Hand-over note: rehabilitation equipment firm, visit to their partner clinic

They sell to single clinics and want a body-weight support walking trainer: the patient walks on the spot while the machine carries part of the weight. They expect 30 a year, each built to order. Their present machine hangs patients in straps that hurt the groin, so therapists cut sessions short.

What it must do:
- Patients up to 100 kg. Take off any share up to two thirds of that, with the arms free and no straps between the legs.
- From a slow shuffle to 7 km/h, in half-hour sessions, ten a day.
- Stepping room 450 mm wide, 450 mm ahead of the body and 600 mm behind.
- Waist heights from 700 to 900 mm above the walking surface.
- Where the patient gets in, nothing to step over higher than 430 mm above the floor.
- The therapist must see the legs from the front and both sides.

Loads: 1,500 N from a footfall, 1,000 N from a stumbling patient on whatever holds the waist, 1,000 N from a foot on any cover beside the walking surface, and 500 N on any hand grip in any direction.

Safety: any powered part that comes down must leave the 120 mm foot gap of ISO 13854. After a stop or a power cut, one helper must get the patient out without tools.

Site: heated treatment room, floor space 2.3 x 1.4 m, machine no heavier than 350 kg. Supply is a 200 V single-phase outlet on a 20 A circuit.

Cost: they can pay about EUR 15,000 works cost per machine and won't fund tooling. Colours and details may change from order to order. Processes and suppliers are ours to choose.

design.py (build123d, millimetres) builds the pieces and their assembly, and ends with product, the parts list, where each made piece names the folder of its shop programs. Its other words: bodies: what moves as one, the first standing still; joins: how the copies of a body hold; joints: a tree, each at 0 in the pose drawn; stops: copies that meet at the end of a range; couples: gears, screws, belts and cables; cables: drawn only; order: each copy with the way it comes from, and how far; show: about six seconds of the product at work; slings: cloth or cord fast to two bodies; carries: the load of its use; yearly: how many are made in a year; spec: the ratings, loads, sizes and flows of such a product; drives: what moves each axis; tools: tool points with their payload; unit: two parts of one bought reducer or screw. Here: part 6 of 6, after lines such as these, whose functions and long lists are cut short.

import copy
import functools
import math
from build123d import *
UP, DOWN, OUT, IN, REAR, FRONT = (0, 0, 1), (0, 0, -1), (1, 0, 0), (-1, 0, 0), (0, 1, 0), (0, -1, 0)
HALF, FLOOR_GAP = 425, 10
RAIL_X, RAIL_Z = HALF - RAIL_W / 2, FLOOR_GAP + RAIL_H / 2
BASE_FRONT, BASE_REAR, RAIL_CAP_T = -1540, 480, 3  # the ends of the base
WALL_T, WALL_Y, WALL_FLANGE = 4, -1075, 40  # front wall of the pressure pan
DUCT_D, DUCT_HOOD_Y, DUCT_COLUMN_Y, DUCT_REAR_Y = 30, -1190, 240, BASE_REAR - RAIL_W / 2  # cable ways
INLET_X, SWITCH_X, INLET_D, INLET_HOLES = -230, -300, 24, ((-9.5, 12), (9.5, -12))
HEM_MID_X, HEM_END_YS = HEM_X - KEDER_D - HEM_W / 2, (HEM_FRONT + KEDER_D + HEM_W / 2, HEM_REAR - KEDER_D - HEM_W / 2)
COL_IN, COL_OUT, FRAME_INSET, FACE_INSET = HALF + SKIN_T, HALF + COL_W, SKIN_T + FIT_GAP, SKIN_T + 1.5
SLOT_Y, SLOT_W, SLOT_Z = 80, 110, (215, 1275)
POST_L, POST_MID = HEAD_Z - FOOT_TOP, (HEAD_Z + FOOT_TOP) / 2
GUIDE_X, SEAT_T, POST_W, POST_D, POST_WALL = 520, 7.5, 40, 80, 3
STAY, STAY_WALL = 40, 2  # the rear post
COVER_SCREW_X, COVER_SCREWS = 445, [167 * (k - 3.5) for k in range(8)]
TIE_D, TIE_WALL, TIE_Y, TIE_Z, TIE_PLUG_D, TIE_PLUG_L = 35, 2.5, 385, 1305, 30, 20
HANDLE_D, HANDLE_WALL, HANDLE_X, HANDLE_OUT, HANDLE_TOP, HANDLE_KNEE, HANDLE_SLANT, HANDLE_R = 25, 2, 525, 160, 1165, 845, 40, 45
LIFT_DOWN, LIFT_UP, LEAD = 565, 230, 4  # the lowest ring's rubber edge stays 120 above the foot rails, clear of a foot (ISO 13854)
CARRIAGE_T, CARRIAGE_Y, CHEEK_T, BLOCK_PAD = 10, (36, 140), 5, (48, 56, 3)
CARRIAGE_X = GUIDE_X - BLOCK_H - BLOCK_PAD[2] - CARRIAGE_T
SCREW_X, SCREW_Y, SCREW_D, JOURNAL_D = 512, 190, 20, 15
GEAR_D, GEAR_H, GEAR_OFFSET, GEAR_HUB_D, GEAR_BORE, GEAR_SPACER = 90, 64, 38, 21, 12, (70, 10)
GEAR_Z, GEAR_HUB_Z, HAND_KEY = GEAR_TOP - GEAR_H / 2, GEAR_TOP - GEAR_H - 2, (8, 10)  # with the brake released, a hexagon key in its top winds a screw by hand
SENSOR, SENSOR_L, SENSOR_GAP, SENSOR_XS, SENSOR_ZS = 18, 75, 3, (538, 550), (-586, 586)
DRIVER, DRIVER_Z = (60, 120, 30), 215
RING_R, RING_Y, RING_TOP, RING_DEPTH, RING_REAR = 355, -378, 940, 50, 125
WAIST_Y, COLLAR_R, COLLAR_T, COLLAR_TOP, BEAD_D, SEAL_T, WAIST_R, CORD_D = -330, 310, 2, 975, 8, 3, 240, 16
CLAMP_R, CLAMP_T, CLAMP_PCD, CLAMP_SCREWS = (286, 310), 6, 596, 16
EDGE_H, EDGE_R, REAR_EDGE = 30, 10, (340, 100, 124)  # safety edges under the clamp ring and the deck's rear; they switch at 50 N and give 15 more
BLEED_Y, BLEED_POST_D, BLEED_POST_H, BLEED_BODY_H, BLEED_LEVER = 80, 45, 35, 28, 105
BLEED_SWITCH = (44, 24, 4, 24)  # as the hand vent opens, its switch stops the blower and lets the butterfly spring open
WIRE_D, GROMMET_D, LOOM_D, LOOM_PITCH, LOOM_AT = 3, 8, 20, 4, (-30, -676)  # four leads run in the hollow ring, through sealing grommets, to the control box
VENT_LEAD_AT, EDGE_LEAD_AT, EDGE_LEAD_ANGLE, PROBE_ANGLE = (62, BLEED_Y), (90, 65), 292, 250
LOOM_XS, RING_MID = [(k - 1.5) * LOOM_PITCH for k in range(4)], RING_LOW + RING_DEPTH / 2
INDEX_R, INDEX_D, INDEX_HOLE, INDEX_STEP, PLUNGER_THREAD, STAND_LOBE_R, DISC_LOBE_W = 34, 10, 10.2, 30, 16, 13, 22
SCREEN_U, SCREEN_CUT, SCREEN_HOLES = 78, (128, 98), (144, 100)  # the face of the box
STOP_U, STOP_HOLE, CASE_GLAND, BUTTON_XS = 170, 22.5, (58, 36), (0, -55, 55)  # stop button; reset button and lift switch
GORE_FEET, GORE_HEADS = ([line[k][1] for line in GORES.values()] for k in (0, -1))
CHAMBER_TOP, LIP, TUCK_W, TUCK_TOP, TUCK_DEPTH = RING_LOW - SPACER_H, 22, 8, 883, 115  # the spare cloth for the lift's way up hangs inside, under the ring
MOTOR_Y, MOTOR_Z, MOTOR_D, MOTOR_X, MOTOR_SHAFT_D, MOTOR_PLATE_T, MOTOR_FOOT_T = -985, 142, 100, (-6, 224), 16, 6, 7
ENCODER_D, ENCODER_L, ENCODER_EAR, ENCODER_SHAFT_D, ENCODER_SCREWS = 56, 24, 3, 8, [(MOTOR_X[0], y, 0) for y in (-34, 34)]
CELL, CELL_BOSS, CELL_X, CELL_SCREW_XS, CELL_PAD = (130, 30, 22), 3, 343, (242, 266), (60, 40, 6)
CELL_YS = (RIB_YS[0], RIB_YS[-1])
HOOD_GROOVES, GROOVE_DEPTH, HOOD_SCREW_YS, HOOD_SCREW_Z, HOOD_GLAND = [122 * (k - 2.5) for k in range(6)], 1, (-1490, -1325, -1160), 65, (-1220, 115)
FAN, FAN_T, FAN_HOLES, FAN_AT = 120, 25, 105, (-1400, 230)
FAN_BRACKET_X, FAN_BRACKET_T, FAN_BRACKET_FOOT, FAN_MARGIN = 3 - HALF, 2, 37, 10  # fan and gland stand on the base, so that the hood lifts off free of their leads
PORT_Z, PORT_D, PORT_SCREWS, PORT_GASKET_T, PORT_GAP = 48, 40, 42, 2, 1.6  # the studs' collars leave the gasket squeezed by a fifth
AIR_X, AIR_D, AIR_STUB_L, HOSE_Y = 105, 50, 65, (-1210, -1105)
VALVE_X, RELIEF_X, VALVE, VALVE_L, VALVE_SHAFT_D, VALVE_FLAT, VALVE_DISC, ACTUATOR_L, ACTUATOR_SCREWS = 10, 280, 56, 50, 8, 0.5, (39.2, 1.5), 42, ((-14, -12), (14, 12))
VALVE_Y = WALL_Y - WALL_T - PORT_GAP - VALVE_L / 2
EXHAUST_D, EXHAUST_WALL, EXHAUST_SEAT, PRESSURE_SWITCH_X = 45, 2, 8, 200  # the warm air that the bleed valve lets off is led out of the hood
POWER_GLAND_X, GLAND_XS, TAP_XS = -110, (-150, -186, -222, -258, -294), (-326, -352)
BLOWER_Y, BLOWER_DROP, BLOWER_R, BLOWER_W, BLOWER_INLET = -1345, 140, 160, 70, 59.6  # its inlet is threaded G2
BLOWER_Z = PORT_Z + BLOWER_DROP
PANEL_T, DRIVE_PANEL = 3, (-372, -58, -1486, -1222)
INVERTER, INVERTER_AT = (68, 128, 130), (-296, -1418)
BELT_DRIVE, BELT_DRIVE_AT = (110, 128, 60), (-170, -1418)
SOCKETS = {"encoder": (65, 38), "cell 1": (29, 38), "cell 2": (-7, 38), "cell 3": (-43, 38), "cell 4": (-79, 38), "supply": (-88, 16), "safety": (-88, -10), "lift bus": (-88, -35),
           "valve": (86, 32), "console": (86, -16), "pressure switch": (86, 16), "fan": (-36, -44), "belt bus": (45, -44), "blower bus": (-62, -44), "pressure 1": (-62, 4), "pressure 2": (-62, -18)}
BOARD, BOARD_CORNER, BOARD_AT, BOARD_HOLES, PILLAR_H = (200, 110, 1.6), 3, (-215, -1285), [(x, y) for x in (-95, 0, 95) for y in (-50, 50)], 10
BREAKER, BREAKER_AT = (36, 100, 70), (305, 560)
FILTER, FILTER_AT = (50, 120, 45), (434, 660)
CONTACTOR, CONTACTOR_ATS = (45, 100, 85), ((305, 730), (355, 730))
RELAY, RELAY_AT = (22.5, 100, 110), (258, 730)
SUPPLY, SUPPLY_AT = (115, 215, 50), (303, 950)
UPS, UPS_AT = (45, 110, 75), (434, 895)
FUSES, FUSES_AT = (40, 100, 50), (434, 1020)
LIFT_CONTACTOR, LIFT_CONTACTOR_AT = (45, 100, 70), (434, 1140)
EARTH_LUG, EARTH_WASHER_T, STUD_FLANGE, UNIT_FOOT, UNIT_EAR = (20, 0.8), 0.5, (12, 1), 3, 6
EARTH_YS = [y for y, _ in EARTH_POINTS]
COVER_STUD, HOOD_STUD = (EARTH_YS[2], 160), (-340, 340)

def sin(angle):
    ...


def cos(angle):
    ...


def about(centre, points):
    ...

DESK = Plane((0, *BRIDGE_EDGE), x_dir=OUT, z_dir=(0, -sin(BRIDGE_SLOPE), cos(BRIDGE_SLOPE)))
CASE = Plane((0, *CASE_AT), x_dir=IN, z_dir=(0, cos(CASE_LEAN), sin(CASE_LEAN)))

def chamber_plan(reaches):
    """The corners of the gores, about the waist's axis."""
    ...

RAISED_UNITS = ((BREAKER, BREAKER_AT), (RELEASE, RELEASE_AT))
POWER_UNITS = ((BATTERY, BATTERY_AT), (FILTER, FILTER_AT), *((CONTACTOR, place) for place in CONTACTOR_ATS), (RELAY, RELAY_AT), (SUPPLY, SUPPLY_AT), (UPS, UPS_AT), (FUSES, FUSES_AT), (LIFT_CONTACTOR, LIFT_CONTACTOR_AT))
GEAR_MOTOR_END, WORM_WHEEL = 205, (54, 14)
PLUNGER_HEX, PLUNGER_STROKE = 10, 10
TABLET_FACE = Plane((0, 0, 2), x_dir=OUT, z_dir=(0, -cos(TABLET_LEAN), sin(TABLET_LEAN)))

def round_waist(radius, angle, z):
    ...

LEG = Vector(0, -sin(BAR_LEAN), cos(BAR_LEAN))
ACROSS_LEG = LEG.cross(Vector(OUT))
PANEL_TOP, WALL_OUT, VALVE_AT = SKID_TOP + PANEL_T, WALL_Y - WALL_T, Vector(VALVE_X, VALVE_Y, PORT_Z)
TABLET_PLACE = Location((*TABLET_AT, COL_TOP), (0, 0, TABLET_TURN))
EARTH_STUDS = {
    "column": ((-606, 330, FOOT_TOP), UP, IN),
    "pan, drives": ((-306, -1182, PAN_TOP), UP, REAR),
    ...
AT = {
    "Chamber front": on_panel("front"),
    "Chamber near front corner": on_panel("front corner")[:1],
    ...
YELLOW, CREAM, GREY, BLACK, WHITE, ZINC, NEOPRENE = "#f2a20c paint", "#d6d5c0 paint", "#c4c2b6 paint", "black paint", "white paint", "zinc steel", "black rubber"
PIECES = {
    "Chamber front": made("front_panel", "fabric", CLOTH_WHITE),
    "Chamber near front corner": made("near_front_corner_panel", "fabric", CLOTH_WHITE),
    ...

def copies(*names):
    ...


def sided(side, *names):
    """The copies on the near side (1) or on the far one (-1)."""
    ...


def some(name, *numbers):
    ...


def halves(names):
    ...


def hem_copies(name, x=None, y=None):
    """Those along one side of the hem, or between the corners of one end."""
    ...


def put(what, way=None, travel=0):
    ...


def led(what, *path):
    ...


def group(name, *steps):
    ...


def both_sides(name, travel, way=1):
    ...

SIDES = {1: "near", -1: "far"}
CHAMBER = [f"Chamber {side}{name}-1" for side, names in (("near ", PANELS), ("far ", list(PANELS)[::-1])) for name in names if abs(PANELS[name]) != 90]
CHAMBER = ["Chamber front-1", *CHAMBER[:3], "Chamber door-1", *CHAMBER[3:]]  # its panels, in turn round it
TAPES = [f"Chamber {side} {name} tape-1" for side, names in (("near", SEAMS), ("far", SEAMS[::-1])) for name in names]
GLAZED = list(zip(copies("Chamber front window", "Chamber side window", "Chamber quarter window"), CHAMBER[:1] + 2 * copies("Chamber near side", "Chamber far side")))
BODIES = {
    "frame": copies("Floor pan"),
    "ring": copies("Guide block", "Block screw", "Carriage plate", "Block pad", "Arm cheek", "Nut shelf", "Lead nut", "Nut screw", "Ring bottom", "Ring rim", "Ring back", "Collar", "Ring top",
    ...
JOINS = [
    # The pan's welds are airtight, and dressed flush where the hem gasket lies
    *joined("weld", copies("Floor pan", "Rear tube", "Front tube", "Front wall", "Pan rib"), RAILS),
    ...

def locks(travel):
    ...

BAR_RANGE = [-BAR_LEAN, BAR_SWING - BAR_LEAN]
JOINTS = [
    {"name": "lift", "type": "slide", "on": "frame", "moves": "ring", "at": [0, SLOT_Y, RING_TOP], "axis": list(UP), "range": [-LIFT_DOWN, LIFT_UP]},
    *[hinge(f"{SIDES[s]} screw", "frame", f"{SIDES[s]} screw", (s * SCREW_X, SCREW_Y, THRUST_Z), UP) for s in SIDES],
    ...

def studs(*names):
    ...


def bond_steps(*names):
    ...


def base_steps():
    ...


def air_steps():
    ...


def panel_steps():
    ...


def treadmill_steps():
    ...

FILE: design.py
def chamber_steps():
    return [
        group("chamber",
              put(copies("Chamber hem")), *[put([panel], UP, 820) for panel in CHAMBER], *[put([tape], -Vector(corner).normalized(), 60) for tape, corner in zip(TAPES, chamber_plan(GORE_HEADS))],
              put(copies("Chamber hem keder"), UP, 820),
              *[led([pane], place.z_axis.direction * -60, (0, 0, -900)) for (pane, _), place in zip(GLAZED, AT["Chamber front window"] + AT["Chamber side window"] + AT["Chamber quarter window"])],
              put(copies("Chamber zip"), REAR, 450), put(copies("Chamber key port"), REAR, 40),
              put(copies("Chamber top"), UP, 10), put(copies("Chamber top keder"), DOWN, 820)),
        group("ring top", put(copies("Ring top")), put(copies("Stand pad"), DOWN, 20), put(copies("Vent post"), UP, 20)),
        group("ring",
              put(copies("Ring bottom")), put(copies("Ring rim", "Collar"), UP, 100),
              put(copies("Ring back"), REAR, 20), put(["@ring top"], UP, 70),
              put(copies("Collar bead"), UP, 60), put(copies("Bridge"), UP, 120), *both_sides("Bridge lug", 20),
              put(copies("Clamp nut"), DOWN, 30), put(copies("Ring gasket"), DOWN, 20), put(["@chamber"], DOWN, 30), put(copies("Clamp ring"), DOWN, 820), put(copies("Clamp screw"), DOWN, 820),
              put(copies("Ring safety edge"), DOWN, 820), put(copies("Rear safety edge"), DOWN, 20),
              *[put([piece], place.z_axis.direction, 20) for piece, place in zip(copies("Air probe", "Lead grommet") + ["Loom grommet-1"], AT["Air probe"] + AT["Lead grommet"] + AT["Loom grommet"])]),
        put(copies("Hem gasket"), UP, 200),
        put(["@ring"], UP, 200),  # it hangs in a hoist, by eye bolts in the bridge's legs, until both columns carry it
        *[led(sided(s, "Side hem strip"), (0, 0, 8), (s * 60, 0, 0)) for s in SIDES], put(["End hem strip-1"], UP, 400), led(["End hem strip-2"], (0, 0, 8), (0, 60, 0)),
        *[led(hem_copies("Hem screw", x=s * HEM_MID_X), (0, 0, 30), (s * 60, 0, 0)) for s in SIDES],
        *[put(hem_copies("Hem screw", y=end), UP, 400) for end in HEM_END_YS],
    ]


def column_steps(s):
    side, out, inward = SIDES[s], (s, 0, 0), (-s, 0, 0)

    def of(*names):
        return sided(s, *names)

    power = [put(studs("column"), UP, 30), *bond_steps("column"), put(copies("Power panel nut"), out, 200),
             group("power panel", put(copies("Power panel")), put(copies("Power unit nut"), inward, 10)),
             put(["@power panel"], out, 200),
             put(copies("Power panel screw", "Earth lock washer", "Unit pillar", "Mains filter", "Safety contactor", "Safety relay", "Power supply", "Lift battery", "Battery charger", "Fuse block", "Lift contactor"), out, 200),
             put(copies("Earth lug", "Leakage breaker", "Release switch"), out, 200), put(copies("Power unit screw", "Earth screw"), out, 200)]
    return [
        group(f"{side} carriage", put(of("Carriage plate")), put(of("Arm cheek"), inward, 20), put(of("Block pad", "Nut shelf"), out, 20)),
        *[group(f"{side} {end} angle", put([angle]), put(cover_nuts, way, 30), put(face_nuts, out, 40))
          for end, way, angle, cover_nuts, face_nuts in zip(("front", "rear"), (REAR, FRONT), of("Edge angle"), halves(of("Cover nut")), halves(of("Face nut")))],
        group(f"{side} strip", put(of("Slot strip")), put(of("Strip nut"), out, 40)),
        group(f"{side} column",
              put(of("Foot plate")), put([*of("Post", "Rear post"), f"@{side} front angle", f"@{side} rear angle"], UP, 30), put(of("Guide seat"), inward, 120),
              put(of("Bearing shelf"), UP, 950), put(of("Shelf gusset", "Peg socket"), out, 150), put(of("Head plate"), UP, 30), put(of("Driver nut"), out, 200),
              led(of("Bumper")[:1], (0, 0, 10), (-s * 100, 0, 0)), led(of("Bumper")[1:], (0, 0, -10), (-s * 100, 0, 0)),
              put(of("Guide rail"), inward, 120), put(of("Rail screw"), inward, 120), put(of("Guide block"), UP, 600),
              put([f"@{side} carriage"], inward, 140), put(of("Block screw"), inward, 120),
              led(of("Thrust housing"), (0, 0, 70), (s * 200, 0, 0)),
              *[led(list(rings), (0, 0, 70), (s * 200, 0, 0)) for rings in zip(of("Thrust bearing outer"), of("Thrust bearing inner"))],
              led(of("Thrust cap"), (0, 0, 70), (s * 200, 0, 0)),
              put(of("Lead screw", "Lead nut"), UP, 1020), put(of("Nut screw"), UP, 30),
              put(of("Steady bush"), UP, 30), put(of("Steady washer"), UP, 30), put(of("Steady screw"), UP, 30),
              led(of("Thrust nut"), (0, 0, -90), (s * 200, 0, 0)), led(of("Gear spacer"), (0, 0, -80), (s * 200, 0, 0)),
              put(of("Lift key"), out, 150), led(of("Lift gearmotor", "Lift gearmotor hub"), (0, 0, -85), (s * 200, 0, 0)), put(of("Housing screw"), UP, 60),
              put(of("Cover foam")[:1], FRONT, 20), put(of("Cover foam")[1:], REAR, 20),
              put(of("Limit switch"), REAR, 20), put(of("Switch screw"), REAR, 30),
              put(of("Lift driver"), out, 200), put(of("Driver screw"), out, 200),
              *(power if s < 0 else []),
              put([f"@{side} strip"], inward, 100), put(of("Inner face"), inward, 80), put(of("Face screw", "Strip screw"), inward, 80)),
        put(of("Foot shim"), UP, 30), put([f"@{side} column"], out, 300),
        put(of("Jack screw"), UP, 30),
        led(of("Column dowel", "Column bolt"), (0, 0, 70), (s * 220, 0, 0)),
        put(of("Arm shim"), UP, 150), *[put(of(name)[k:k + 2], way, 40) for name in ("Arm washer", "Arm bolt") for k, way in ((0, FRONT), (2, REAR))],
        put(of("Leg screw"), inward, 20),
    ]


def cover_steps(s):
    side = SIDES[s]
    cover, cap = (copies(f"{side.title()} {name}") for name in ("cover", "cap"))
    return [
        group(f"{side} handle",
              put(sided(s, "Grab handle")), put(sided(s, "Handle plug"), REAR, 20), put(sided(s, "Handle foot"), (0, cos(HANDLE_SLANT), -sin(HANDLE_SLANT)), 20),
              put(sided(s, "Handle peg"), REAR, 20), {"put": sided(s, "Handle sleeve"), "along": sided(s, "Grab handle")[0]}),
        group(f"{side} cover",
              put(cover), put(cap, UP, 20), put([f"@{side} handle"], FRONT, 50), put(sided(s, "Handle collar"), REAR, 40), put(sided(s, "Handle screw"), (-s, 0, 0), 30),
              put(sided(s, "Handle backer"), REAR, 20), put(sided(s, "Backer screw"), REAR, 40),
              *([put(["Cover earth stud-1"], IN, 20), *bond_steps("cover"), put(copies("Vent cap"), UP, 20)] if s < 0 else [])),
        put([f"@{side} cover"], (s, 0, 0), 250),  # with its handle, wherever the lift stands
        put(sided(s, "Cover screw")[:len(COVER_SCREWS)], FRONT, 20), put(sided(s, "Cover screw")[len(COVER_SCREWS):], REAR, 20),
    ]


def top_steps():
    face = CASE.z_dir
    return [
        put(copies("Desk pad"), DESK.z_dir, 20),
        led(copies("Vent valve", "Vent lever"), (0, 0, 20), (0, 200, 0)),
        group("waist seal", put(copies("Waist seal")), put(copies("Waist zip"), UP, 30), put(copies("Shorts"), DOWN, 30)),
        put(["@waist seal"], UP, 150),
        {"put": copies("Seal cord"), "in_place": "tied"}, put(copies("Cam buckle"), FRONT, 25), {"put": copies("Cord tail"), "in_place": "threaded"},
        *[group(f"{SIDES[s]} stand", put(sided(s, "Pivot stand")), put(sided(s, "Pivot bush"), (-s, 0, 0), 45)) for s in SIDES],
        put(["@near stand", "@far stand"], UP, 60), put(copies("Stand screw"), UP, 60),
        group("case front",
              put(copies("Case face")), put(some("Case bar", 2, 4) + copies("Touch panel nut"), -face, 20), put(copies("Touch panel", "Stop button", "Reset button", "Lift switch"), face, 40),
              put(copies("Touch panel screw"), face, 20), put(copies("Button nut"), -face, 40)),
        group("control box",
              put(copies("Case back")), put(some("Case bar", 1, 3) + copies("Bracket nut"), face, 70), put(["Case gland-1", "Loom grommet-2"], -CASE.y_dir, 20), led(copies("Gland nut"), CASE.y_dir * 20, face * 50),
              put(["@case front"], face, 50),
              put(["Case side-1"], IN, 20), put(["Case side-2"], OUT, 20), put(some("Case screw", 1, 2, 3, 4), IN, 20), put(some("Case screw", 5, 6, 7, 8), OUT, 20),
              put(copies("Case bracket"), -face, 60), put(copies("Bracket screw"), -face, 20)),
        put(["@control box"], UP, 100), led(copies("Red knob", "Black knob"), (0, 0, 55), (0, 60, 0), (0, 0, 250)),
        group("handlebar",
              put(copies("Handlebar")), {"put": copies("Handlebar grip"), "along": "Handlebar-1"}, put(copies("Handlebar hub"), -LEG, 30), *both_sides("Index disc", 20, -1)),
        put(["@handlebar"], UP, 150),
        put(copies("Pivot shaft"), OUT, 400), *[put(sided(s, "Hub screw"), ACROSS_LEG * s, 150) for s in SIDES], *both_sides("Hub plug", 20),
        *both_sides("Stop pin", 35, -1), *[put(sided(s, "Plunger body", "Plunger pin"), (-s, 0, 0), 35) for s in SIDES],
    ]


ORDER = [
    group("base", *base_steps()), put(["@base"]),
    *air_steps(), *panel_steps(), *treadmill_steps(), *chamber_steps(),
    *column_steps(1), *column_steps(-1),
    group("tie bar", put(copies("Tie bar")), *both_sides("Tie plug", 30)),
    put(["@tie bar"], UP, 80), *both_sides("Tie screw", 200),
    *cover_steps(1), *cover_steps(-1),
    *top_steps(),
    group("hood",
          put(copies("Hood wall")), put(copies("Hood back"), REAR, 20), put(copies("Hood rib"), UP, 350), put(copies("Hood top"), UP, 20),
          put(["Cover earth stud-2"], REAR, 20), *bond_steps("hood")),
    put(["@hood"], UP, 400), *both_sides("Hood screw", 20),
    group("step",
          put(copies("Step tread")), put(copies("Step cheek"), DOWN, 20), put(copies("Step back"), IN, 20),
          put(copies("Step sole"), DOWN, 20), put(copies("Step trim", "Step mat"), UP, 20)),
    put(["@step"], OUT, 100), put(copies("Step screw"), OUT, 300),
    group("tablet", put(copies("Tablet folio")), put(copies("Tablet"), (TABLET_PLACE * Location(TABLET_FACE)).z_axis.direction, 20)),
    put(["@tablet"], UP, 20),
]

BEND = 3.5  # of a cable's diameter


def cable(d, *corners, finish=NEOPRENE, body="frame"):
    """Straight runs between the corners."""
    points = [Vector(*c) for c in corners]
    ways = [(b - a).normalized() for a, b in zip(points, points[1:])]
    stations = [(points[0], ways[0])]
    for corner, into, out in zip(points[1:], ways, ways[1:]):
        lead = BEND * d * math.tan(math.radians(into.get_angle(out) / 2))
        stations += [(corner - into * lead, into), (corner + out * lead, out)]
    stations.append((points[-1], ways[-1]))
    stations = [s for s, before in zip(stations, [None, *stations]) if not before or (s[0] - before[0]).length > 0.5]
    return {"d": d, "finish": finish, "through": [[body, list(p), list(way)] for p, way in stations]}


def earth_wire(*corners):
    return cable(3, *corners, finish="#9acd32 plastic")


def lug_end(place):
    return (place * Pos(0, -EARTH_LUG[0], 2.5)).position


def to_socket(name, height):
    """From that height down to the socket on the controller board."""
    (x, y), = about(BOARD_AT, [SOCKETS[name]])
    return (x, y, height), (x, y, PANEL_TOP + PILLAR_H + BOARD[2])


def from_far_column(z, x):
    """Down through the far column's foot, along the far rail and into the hood."""
    return (-x, DUCT_COLUMN_Y, 130), (-x, DUCT_COLUMN_Y, z), (-RAIL_X, DUCT_COLUMN_Y, z), (-RAIL_X, DUCT_HOOD_Y, z)


def across_rear(y, z, x, terminal):
    """Through the rear tube, up to the near lift driver."""
    return (-x, y, z), (x, y, z), (x, y, DRIVER_LOW), (x, terminal, DRIVER_LOW), (DRIVER_STEP, terminal, DRIVER_LOW)


def column_cables(s):
    end, high, sensors = SCREW_Y + GEAR_MOTOR_END, DRIVER_HIGH, SLOT_Y + POST_D / 2 + SENSOR / 2
    motor, tail, (low, top) = SCREW_X + GEAR_OFFSET, CARRIAGE_X + CARRIAGE_T + SENSOR_GAP + SENSOR_L, (POST_MID + z for z in SENSOR_ZS)
    runs = [
        (6, (motor - 8, end, GEAR_Z), (motor - 8, 448, GEAR_Z), (motor - 8, 448, high), (motor - 8, 403, high), (DRIVER_STEP, 403, high)),
        (4, (motor + 10, end, GEAR_Z), (motor + 10, 425, GEAR_Z), (motor + 10, 425, high), (motor + 10, TIE_Y, high), (DRIVER_STEP, TIE_Y, high)),
        (4, (tail, sensors, low), (580, sensors, low), (580, sensors, DRIVER_LOW), (580, 360, DRIVER_LOW), (DRIVER_STEP, 360, DRIVER_LOW)),
        (4, (tail, sensors, top), (590, sensors, top), (590, sensors, DRIVER_Z), (590, 330, DRIVER_Z), (480, 330, DRIVER_Z), (480, TIE_Y - DRIVER[0] / 2, DRIVER_Z)),
    ]
    return [cable(d, *[(s * x, y, z) for x, y, z in corners]) for d, *corners in runs]


def cell_cable(k, side, y, lane):
    x = GLAND_XS[k]
    return cable(4, (side * (CELL_X + 15 - CELL[0]), y, PORT_Z), (lane, y, PORT_Z), (lane, -900, PORT_Z), (x, -1030, PORT_Z), (x, -1160, PORT_Z), (x, -1160, 90), *to_socket(f"cell {k}", 90))


def console_cable():
    """It hangs outside the chamber, and ends in a loop that the lift's way up draws out."""
    gland = [CASE.from_local_coords((CASE_GLAND[0], u, CASE_GLAND[1])) for u in (SCREEN_U - SCREEN_CUT[1] / 2 + 0.5, -25)]
    y, z = HOOD_GLAND
    hanging = [("ring", (-85, -722, 962), (-1, -0.35, -0.2)), ("ring", (-160, -730, 925), (-0.7, 0.2, -0.8)), ("frame", (-300, -675, 720), (-0.5, 0.1, -1)), ("frame", (-385, -692, 507), (-0.2, -0.4, -1)),
               ("frame", (-415, -810, 378), (-0.2, -1, -0.3)), ("frame", (-455, -960, 362), (-0.3, -1, -0.3)), ("frame", (-505, -1090, 270), (-0.3, -0.8, -1)), ("frame", (-525, y + 35, z + 35), (0.2, -0.8, -1))]
    inside = cable(8, (-HALF - 45, y, z), (-383, y, z), (-383, y, 200), (-129, y, 200), *to_socket("console", 200))
    inside["through"][:0] = [["ring", list(p), list(-CASE.y_dir)] for p in gland] + [[body, list(p), list(Vector(*way).normalized())] for body, p, way in hanging]
    return inside


def ring_lead(k, z, *corners):
    """From a sensor, at that height through the hollow ring, and up into the control box."""
    x, y = LOOM_AT[0] + LOOM_XS[k], LOOM_AT[1]
    outside, terminal = (CASE.from_local_coords((-x, u, CASE_GLAND[1])) for u in (-72, SCREEN_U - SCREEN_CUT[1] / 2 + 0.5))
    return cable(WIRE_D, *corners, (x, y, z), (x, y, outside.Z), outside, terminal, body="ring")


def round_collar(z):
    return [round_waist(COLLAR_R + 30, angle, z) for angle in range(60, -61, -30)]


def unit_ends(size, place):
    """The heights of a power unit's lower and upper terminals."""
    return [place[1] + s * (size[1] / 2 - 2 * UNIT_EAR - 2) for s in (-1, 1)]


def in_column(d, x, *corners):
    """A cable that stays so far out in the far column; its corners are (y, z)."""
    return cable(d, *[(x, y, z) for y, z in corners])


def to_hood(d, start, z, x, lane, height, name):
    """From a unit in the far column to its socket on the controller board."""
    _, y, top = start
    return cable(d, start, (RISER_X, y, top), (RISER_X, y, 280), *from_far_column(z, x), (lane, DUCT_HOOD_Y, z), (lane, DUCT_HOOD_Y, height), (lane, BOARD_AT[1] + SOCKETS[name][1], height), *to_socket(name, height))


def bond(a, b, *corners):
    return earth_wire(BONDS[a] if a in BONDS else PANEL_LUGS[a], *corners, BONDS[b] if b in BONDS else PANEL_LUGS[b])


DRIVER_STEP, DRIVER_LOW, DRIVER_HIGH = COL_IN + STAY + 0.65 * DRIVER[2], DRIVER_Z - 40, DRIVER_Z + 40
ENCODER_LEAD_Z, MOTOR_LEAD_Z, EDGE_LEAD_Z, RISER_X = MOTOR_Z + ENCODER_D / 2 - 5, MOTOR_Z - 37, CHAMBER_TOP - CLAMP_T - 10, -615
BATTERY_Z, FILTER_Z, CONTACTOR_Z, _, RELAY_Z, SUPPLY_Z, UPS_Z, FUSES_Z, LIFT_Z, BREAKER_Z, RELEASE_Z = (unit_ends(*unit) for unit in POWER_UNITS + RAISED_UNITS)
TERMINAL_X, RAISED_X, UNIT_REAR = -490, -595, unit_ends(INVERTER, INVERTER_AT)[1]
(FIRST_Y, _), (SECOND_Y, _), FEED_Y, FILTER_Y, RELAY_Y = *CONTACTOR_ATS, BREAKER_AT[0], FILTER_AT[0], RELAY_AT[0]
INVERTER_STEP, PANEL_FACE = PANEL_TOP + 0.65 * INVERTER[2], -COL_IN - STAY - PANEL_T
PANEL_LUGS = dict(zip(("from base", "to column", "to cover", "to supply"), map(lug_end, AT["Earth lug"])))
BONDS = dict(zip(EARTH_STUDS, map(lug_end, AT["Bond lug"] + AT["Bond tab"])))

# Rails
#   200 V 14 A: inlet > main switch > leakage breaker > filter > two contactors in series > inverter (5 A) and belt drive (8 A), in 2.5 mm2 cable with an earth core
#   24 V, lift: supply (18 A) > DC UPS > fuse block (2 x 15 A, slow) > lift contactor > each lift driver (10 A) by its own 2.5 mm2 cable
#   24 V, battery (40 A fuse): it hangs on the UPS alone, which charges it at 1.2 A (0.24 C) up to 27.3 V, and draws on it for the 2 x 20 A peak and when the mains fail
#   24 V, controls: the supply's fused 3 A output > controller board in 0.75 mm2 (JST VH) > touch panel, fan, valve, safety relay and coils in 0.33 mm2 (AWG 22, JST XH)
#   5 V 0.5 A: the board's own converter > processor, load cells, pressure sensors, belt encoder
#   earth: inlet > base > power panel > far column, its cover and the supply; base > inverter, hood and treadmill; by the cables' earth cores > blower and belt motor
# Safety
#   two of the stop button's contacts go each to a channel of the safety relay; the pressure switch lies in one, the hand vent's switch and the board's watchdog relay in the other
#   the safety relay drops all three contactors and the valve, which springs open; it checks their mirror contacts, and comes back only by the reset button
#   the lift moves only while the lift switch is held, at 20 mm/s, and stops when its two sides differ
#   the board blocks both lift drivers, over RS-485, while the belt turns or either pressure sensor reads over 0.5 kPa
#   the lift contactor's coil is fed through the stop button's third contact and both safety edges; the lift switch bridges the edges for the way up
#   the release switch feeds that same loop from the battery and tells the drivers to lower, without mains or processor; the door zip lets a helper in
#   the board starts no session unless the UPS finds its battery good, and stops the belt when the chamber's air passes 38 C; the belt motor's thermal cut-out stops its drive
# Drivers and inputs
#   each gear motor with its brake: its lift driver, by the 6 mm cable; its encoder and both limit switches: that driver's inputs, by 4 mm cables
#   belt motor and its cut-out: belt drive, through the M16 gland; its encoder and the four load cells: the board, through the M12 glands
#   blower: inverter; valve actuator, fan and pressure switch: the board; two pressure sensors on the board: 4 mm tubes from the front wall
#   touch panel, buttons and lift switch, and by 3 mm leads the safety edges, the hand vent's switch and the air probe: the sixteen cores of the 8 mm console cable, from the panel's terminals
#   safety relay, lift loop and the UPS's battery contact: the eleven cores of the 7 mm cable to the board
#   RS-485: from the board to inverter, belt drive, touch panel and lift drivers, whose own link runs in the same cable
CABLES = [
    cable(8, (INLET_X - INLET_D / 2, 470, RAIL_Z), (SWITCH_X + INLET_D / 2, 470, RAIL_Z)),
    cable(8, (SWITCH_X - INLET_D / 2, 470, RAIL_Z), (-340, 470, RAIL_Z), (-370, 464, RAIL_Z), (TERMINAL_X, 464, RAIL_Z), (TERMINAL_X, 464, 390), (RAISED_X, 410, 450), (RAISED_X, FEED_Y, 450), (RAISED_X, FEED_Y, BREAKER_Z[0])),
    earth_wire((INLET_X, BASE_REAR - 16, 40), (INLET_X, 452, 40), (-445, 452, 40), (-445, 440, 20), (BONDS["rail, inlet"].X, 423, 20), BONDS["rail, inlet"]),
    bond("rail, panel", "from base", BONDS["rail, panel"] - (0, 0, 20), (-478, 335, 20), (-478, 335, 135), (-478, FILTER_Y, 135), (-478, FILTER_Y, 400), PANEL_LUGS["from base"] - (0, 0, 40)),
    bond("to column", "column", PANEL_LUGS["to column"] - (0, 0, 25), (BONDS["column"].X, EARTH_YS[1] - 12, 475), (BONDS["column"].X, 385, 475), BONDS["column"] + (0, 35, 0)),
    bond("to cover", "cover", PANEL_LUGS["to cover"] - (0, 0, 42), *[(BONDS["cover"].X, y, z) for y, z in ((EARTH_YS[2], 458), (290, 458), (290, 230), (EARTH_YS[2], 230))]),
    earth_wire(PANEL_LUGS["to supply"], PANEL_LUGS["to supply"] - (0, 0, 20), (-503, EARTH_YS[3], 545), (-503, 398, 545), (-503, 398, 840), (-503, 355, 840), (-503, 355, SUPPLY_Z[0])),
    earth_wire(BONDS["pan, drives"], (-272, -1182, BONDS["pan, drives"].Z), (-272, -1182, 160), (-272, UNIT_REAR - 6, 160), (-272, UNIT_REAR - 6, INVERTER_STEP)),

    bond("rail, hood", "hood", *[(x, -1160, z) for x, z in ((BONDS["rail, hood"].X, 180), (20, 180), (20, 215), (HOOD_STUD[0], 215), (HOOD_STUD[0], 285))], BONDS["hood"] - (0, 0, 25)),
    bond("rib, treadmill", "treadmill", BONDS["rib, treadmill"] + (20, 0, 0), (-225, -560, 60), (-240, -600, 60), BONDS["treadmill"] - (0, 0, 36)),
    cable(8, (RAISED_X, FEED_Y, BREAKER_Z[1]), (RAISED_X, FEED_Y, 645), (RAISED_X, FILTER_Y, 645), (RAISED_X, FILTER_Y, 565), (TERMINAL_X, FILTER_Y, 565), (TERMINAL_X, FILTER_Y, FILTER_Z[0])),
    in_column(8, TERMINAL_X, (FILTER_Y - 10, FILTER_Z[1]), (FILTER_Y - 10, 812), (SECOND_Y + 11, 812), (SECOND_Y + 11, CONTACTOR_Z[1])),
    in_column(6, TERMINAL_X, (SECOND_Y + 8, CONTACTOR_Z[0]), (SECOND_Y + 8, 660), (FIRST_Y + 11, 660), (FIRST_Y + 11, CONTACTOR_Z[0])),
    in_column(6, TERMINAL_X, (FILTER_Y + 10, FILTER_Z[1]), (FILTER_Y + 10, 828), (340, 828), (340, SUPPLY_Z[0])),
    in_column(6, TERMINAL_X, (SUPPLY_AT[0] + SUPPLY[0] / 2, UPS_AT[1]), (UPS_AT[0] - UPS[0] / 2, UPS_AT[1])),
    cable(6, (-530, 375, BATTERY_Z[1]), (-530, 375, 560), (-530, 393, 620), (-530, 393, 780), (-498, FILTER_Y, 820), (-498, FILTER_Y, UPS_Z[0])),
    in_column(8, TERMINAL_X, (FILTER_Y, UPS_Z[1]), (FILTER_Y, FUSES_Z[0])),
    cable(4, (PANEL_FACE - UPS[2], FILTER_Y, UPS_AT[1]), (-562, FILTER_Y, UPS_AT[1]), (-562, FILTER_Y, 850), (-562, RELAY_Y, 850), (-562, RELAY_Y, RELAY_Z[1] - 12)),
    in_column(8, TERMINAL_X, (FILTER_Y, FUSES_Z[1]), (FILTER_Y, LIFT_Z[0])),
    cable(6, (-500, 422, LIFT_Z[1]), (-500, 422, 1215), (-603, 422, 1215), (-603, 400, 1000), (-603, 400, DRIVER_HIGH), (-560, 367, DRIVER_HIGH), (-DRIVER_STEP, 367, DRIVER_HIGH)),
    cable(6, (TERMINAL_X, 448, LIFT_Z[1]), (TERMINAL_X, 448, 1205), (-552, 448, 1205), (-552, 460, 1000), *across_rear(460, 54, 552, 406)),
    cable(4, (-DRIVER_STEP, 392, DRIVER_LOW), (-525, 392, DRIVER_LOW), (-525, 451, DRIVER_LOW), *across_rear(451, 47, 525, 392)),
    in_column(4, -500, (RELAY_Y, RELAY_Z[0]), (RELAY_Y, 668), (FIRST_Y - 11, 668), (FIRST_Y - 11, CONTACTOR_Z[0])),
    in_column(4, -514, (RELAY_Y, RELAY_Z[0]), (RELAY_Y, 650), (SECOND_Y - 11, 650), (SECOND_Y - 11, CONTACTOR_Z[0])),
    cable(4, (-535, RELAY_Y, RELAY_Z[1]), (-535, RELAY_Y, 830), (-535, 380, 830), (-535, 380, LIFT_CONTACTOR_AT[1]), (-500, 380, LIFT_CONTACTOR_AT[1]),
          (-500, LIFT_CONTACTOR_AT[0] - LIFT_CONTACTOR[0] / 2, LIFT_CONTACTOR_AT[1])),
    cable(4, (RAISED_X, FEED_Y + 8, RELEASE_Z[0]), (RAISED_X, FEED_Y + 8, FUSES_AT[1]), (RAISED_X, FILTER_Y, FUSES_AT[1]), (PANEL_FACE - FUSES[2], FILTER_Y, FUSES_AT[1])),
    in_column(4, -575, (FEED_Y, RELEASE_Z[0]), (FEED_Y, 1060), (RELAY_Y, 1000), (RELAY_Y, RELAY_Z[1] - 12)),
    cable(4, (-603, FEED_Y - 8, RELEASE_Z[0]), (-603, FEED_Y - 8, 1020), (-603, 350, 960), (-603, 350, DRIVER_LOW), (-560, 365, DRIVER_LOW), (-DRIVER_STEP, 365, DRIVER_LOW)),
    cable(8, (-514, FIRST_Y - 11, CONTACTOR_Z[1]), (-514, FIRST_Y - 11, 808), (RISER_X, 275, 808), (RISER_X, 275, 280), *from_far_column(41, 535), (-332, DUCT_HOOD_Y, 41),
          (-332, DUCT_HOOD_Y, 110), (-318, -1310, 110), (-318, UNIT_REAR, 110)),
    to_hood(5, (PANEL_FACE - SUPPLY[2], 252, 900), 49, 515, -344, 95, "supply"),
    to_hood(7, (PANEL_FACE - RELAY[2], RELAY_Y + 4, RELAY_AT[1]), 56, 500, -354, 112, "safety"),
    cable(4, (-DRIVER_STEP, 378, DRIVER_LOW), (-520, 378, DRIVER_LOW), (-520, 300, DRIVER_LOW), *from_far_column(36, 485), (-362, DUCT_HOOD_Y, 36), (-362, DUCT_HOOD_Y, 90),
          (-362, BOARD_AT[1] + SOCKETS["lift bus"][1], 90), *to_socket("lift bus", 90)),
    *column_cables(1), *column_cables(-1),
    cable(8, (INVERTER_AT[0] + INVERTER[0] / 2, INVERTER_AT[1], 62), (BELT_DRIVE_AT[0] - BELT_DRIVE[0] / 2, INVERTER_AT[1], 62)),
    cable(8, (INVERTER_AT[0], UNIT_REAR - 6, INVERTER_STEP), (INVERTER_AT[0], UNIT_REAR - 6, 270), (INVERTER_AT[0], -1180, 270), (220, -1180, 270), (220, BLOWER_Y + 36, 270)),
    cable(8, (-135, UNIT_REAR - 6, PANEL_TOP + 0.65 * BELT_DRIVE[2]), (-135, UNIT_REAR - 6, 150), (POWER_GLAND_X, -1195, 150), (POWER_GLAND_X, -1195, PORT_Z), (POWER_GLAND_X, -915, PORT_Z),
          (45, -915, PORT_Z), (45, -915, MOTOR_LEAD_Z), (45, MOTOR_Y, MOTOR_LEAD_Z), (-MOTOR_X[0], MOTOR_Y, MOTOR_LEAD_Z)),
    cable(4, (ENCODER_L - MOTOR_X[0], MOTOR_Y, ENCODER_LEAD_Z), (62, MOTOR_Y, ENCODER_LEAD_Z), (62, -930, ENCODER_LEAD_Z), (62, -930, 30), (GLAND_XS[0], -930, 30), (GLAND_XS[0], -1045, PORT_Z),
          (GLAND_XS[0], -1160, PORT_Z), (GLAND_XS[0], -1160, 90), *to_socket("encoder", 90)),
    cell_cable(1, 1, CELL_YS[0], -160), cell_cable(2, 1, CELL_YS[1], -175), cell_cable(3, -1, CELL_YS[1], -190), cell_cable(4, -1, CELL_YS[0], -205),
    *[cable(4, (x, WALL_OUT - 12, PORT_Z), (x, -1160, PORT_Z), (x, -1160, z), *to_socket(f"pressure {k}", z), finish="blue plastic") for k, x, z in zip((1, 2), TAP_XS, (124, 134))],
    cable(4, (-40, VALVE_Y - VALVE_L / 2 + 2, PORT_Z), (-40, -1170, PORT_Z), (-40, -1170, 100), *to_socket("valve", 100)),
    cable(4, (PRESSURE_SWITCH_X, WALL_OUT - 50, PORT_Z), (PRESSURE_SWITCH_X, -1165, PORT_Z), (PRESSURE_SWITCH_X, -1165, 110), (-60, -1165, 110), *to_socket("pressure switch", 110)),
    cable(4, (FAN_BRACKET_X + FAN_T / 2, FAN_AT[0] + FAN / 2, FAN_AT[1]), (FAN_BRACKET_X + FAN_T / 2, -1300, FAN_AT[1]), (-350, -1300, 180), *to_socket("fan", 180)),
    cable(4, (BOARD_AT[0] + SOCKETS["belt bus"][0], UNIT_REAR, 72), *to_socket("belt bus", 72)),
    cable(4, (BOARD_AT[0] + SOCKETS["blower bus"][0], UNIT_REAR, 80), *to_socket("blower bus", 80)),
    console_cable(),
    ring_lead(0, RING_MID, *[round_waist(r, PROBE_ANGLE, RING_MID) for r in (COLLAR_R + 3, COLLAR_R + 30)]),
    ring_lead(1, 904, (EDGE_LEAD_AT[0], REAR_EDGE[1], EDGE_LEAD_Z), (*EDGE_LEAD_AT, EDGE_LEAD_Z), (*EDGE_LEAD_AT, 904), *round_collar(904)),
    ring_lead(2, 909, (BLEED_SWITCH[0], BLEED_Y, 990), (*VENT_LEAD_AT, 990), (*VENT_LEAD_AT, 909), *round_collar(909)),
    ring_lead(3, RING_MID, *[round_waist(r, EDGE_LEAD_ANGLE, z) for r, z in ((CLAMP_R[0], EDGE_LEAD_Z), (268, EDGE_LEAD_Z), (268, RING_MID), (COLLAR_R + 25, RING_MID))]),
    *[cable(4, *[CASE.from_local_coords(p) for p in ((x, STOP_U - 11, 40), (x, SCREEN_U + SCREEN_CUT[1] / 2 - 0.5, 40))], body="ring") for x in BUTTON_XS],
]

product = {
    "name": "Body-weight support walking trainer",
    "yearly": 30,
    "pieces": PIECES,
    "bodies": BODIES,
    "joins": JOINS,
    "joints": JOINTS,
    "stops": [
        {"joint": "lift", "at": -LIFT_DOWN, "between": ["Carriage plate-1", "Bumper-1"]},
        {"joint": "lift", "at": LIFT_UP, "between": ["Carriage plate-1", "Bumper-2"]},
        *[{"joint": "handlebar", "at": angle, "between": ["Index disc-1", "Stop pin-1"]} for angle in BAR_RANGE],
        *[{"joint": "hand vent", "at": angle, "between": ["Vent lever-1", "Vent valve-1"]} for angle in (0, 90)],
    ],
    "couples": [
        *[{"follows": f"{SIDES[s]} screw", "drive": "lift", "ratio": -360 / LEAD, "between": sided(s, "Lead screw", "Lead nut"), "unit": True} for s in SIDES],
        {"follows": "belt rotor", "drive": "belt", "between": ["Flywheel-1", "Roller pulley-1"], "belt": "Drive belt-1"},
        {"follows": "idler", "drive": "belt", "between": ["Roller tube-2", "Roller tube-1"], "belt": "Walking belt-1"},
    ],
    "drives": [
        {"joint": "lift", "by": ["Lift gearmotor-1", "Lift gearmotor hub-1"], "rated": 3200, "peak": 6000, "speed": 20, "brake": True},
        # 3.8 N m through 4:1, and 7 km/h at the belt; the controller starts it only while the chamber, which shuts it in, holds pressure
        {"joint": "belt", "by": ["Belt motor-1", "Belt motor shaft-1"], "rated": 14, "peak": 28, "speed": 3750},
        {"joint": "blower", "by": ["Blower-1", "Blower impeller-1"], "rated": 1, "peak": 1.5, "speed": 40800},
        {"joint": "bleed valve", "by": ["Valve actuator-1", "Valve actuator hub-1"], "rated": 1.5, "peak": 2, "speed": 300},
    ],
    "tools": [{"on": "Collar-1", "at": [0, WAIST_Y, RING_TOP], "payload_kg": 100}],
    "slings": [[panel, "frame", "ring"] for panel in CHAMBER + TAPES],
    "cables": CABLES,
    "order": ORDER,
    "carries": [{"on": ["Deck face-1"], "newtons": 1500}, {"on": ["Collar-1"], "newtons": 1000}, {"on": ["Motor guard-1"], "newtons": 1000}],
    "show": [
        {"move": {"lift": -60}, "seconds": 0.5},
        {"move": {"lift": 150}, "seconds": 1.2},
        {"move": {"lift": 0}, "seconds": 0.8},
        {"move": locks(PLUNGER_STROKE), "seconds": 0.2},
        {"move": {"handlebar": -INDEX_STEP}, "seconds": 0.6},
        {"move": locks(0), "seconds": 0.2},
        {"move": {"blower": 1440, "bleed valve": 45}, "seconds": 0.8},
        {"move": {"belt": 1440, "blower": 4320}, "seconds": 2, "steady": True},
    ],
    "spec": {"grams": 310000, "volts": 200, "watts": 2800, "flows": [
        # The user's body fills and closes the shorts. While the belt runs the butterfly stays half open or more, so that fresh air cools motor and walker, and the blower's speed holds the pressure
        {"of": "air", "bar": 0.074, "in": [AIR_X - BLOWER_W, BLOWER_Y, BLOWER_Z], "out": [AIR_X, WALL_Y - 2, PORT_Z], "bore": 30},
        {"of": "air", "bar": 0.074, "in": [VALVE_X, WALL_Y - 2, PORT_Z], "out": [VALVE_X, VALVE_Y - VALVE_L / 2 + 2, PORT_Z], "open": {"bleed valve": 90}, "bore": 12},
        {"of": "air", "bar": 0.074, "in": [0, BLEED_Y, RING_TOP + 5], "out": [0, BLEED_Y + 18, RING_TOP + BLEED_POST_H + 13], "open": {"hand vent": 90}, "shut": {"hand vent": 0}, "bore": 14},
    ]},
}
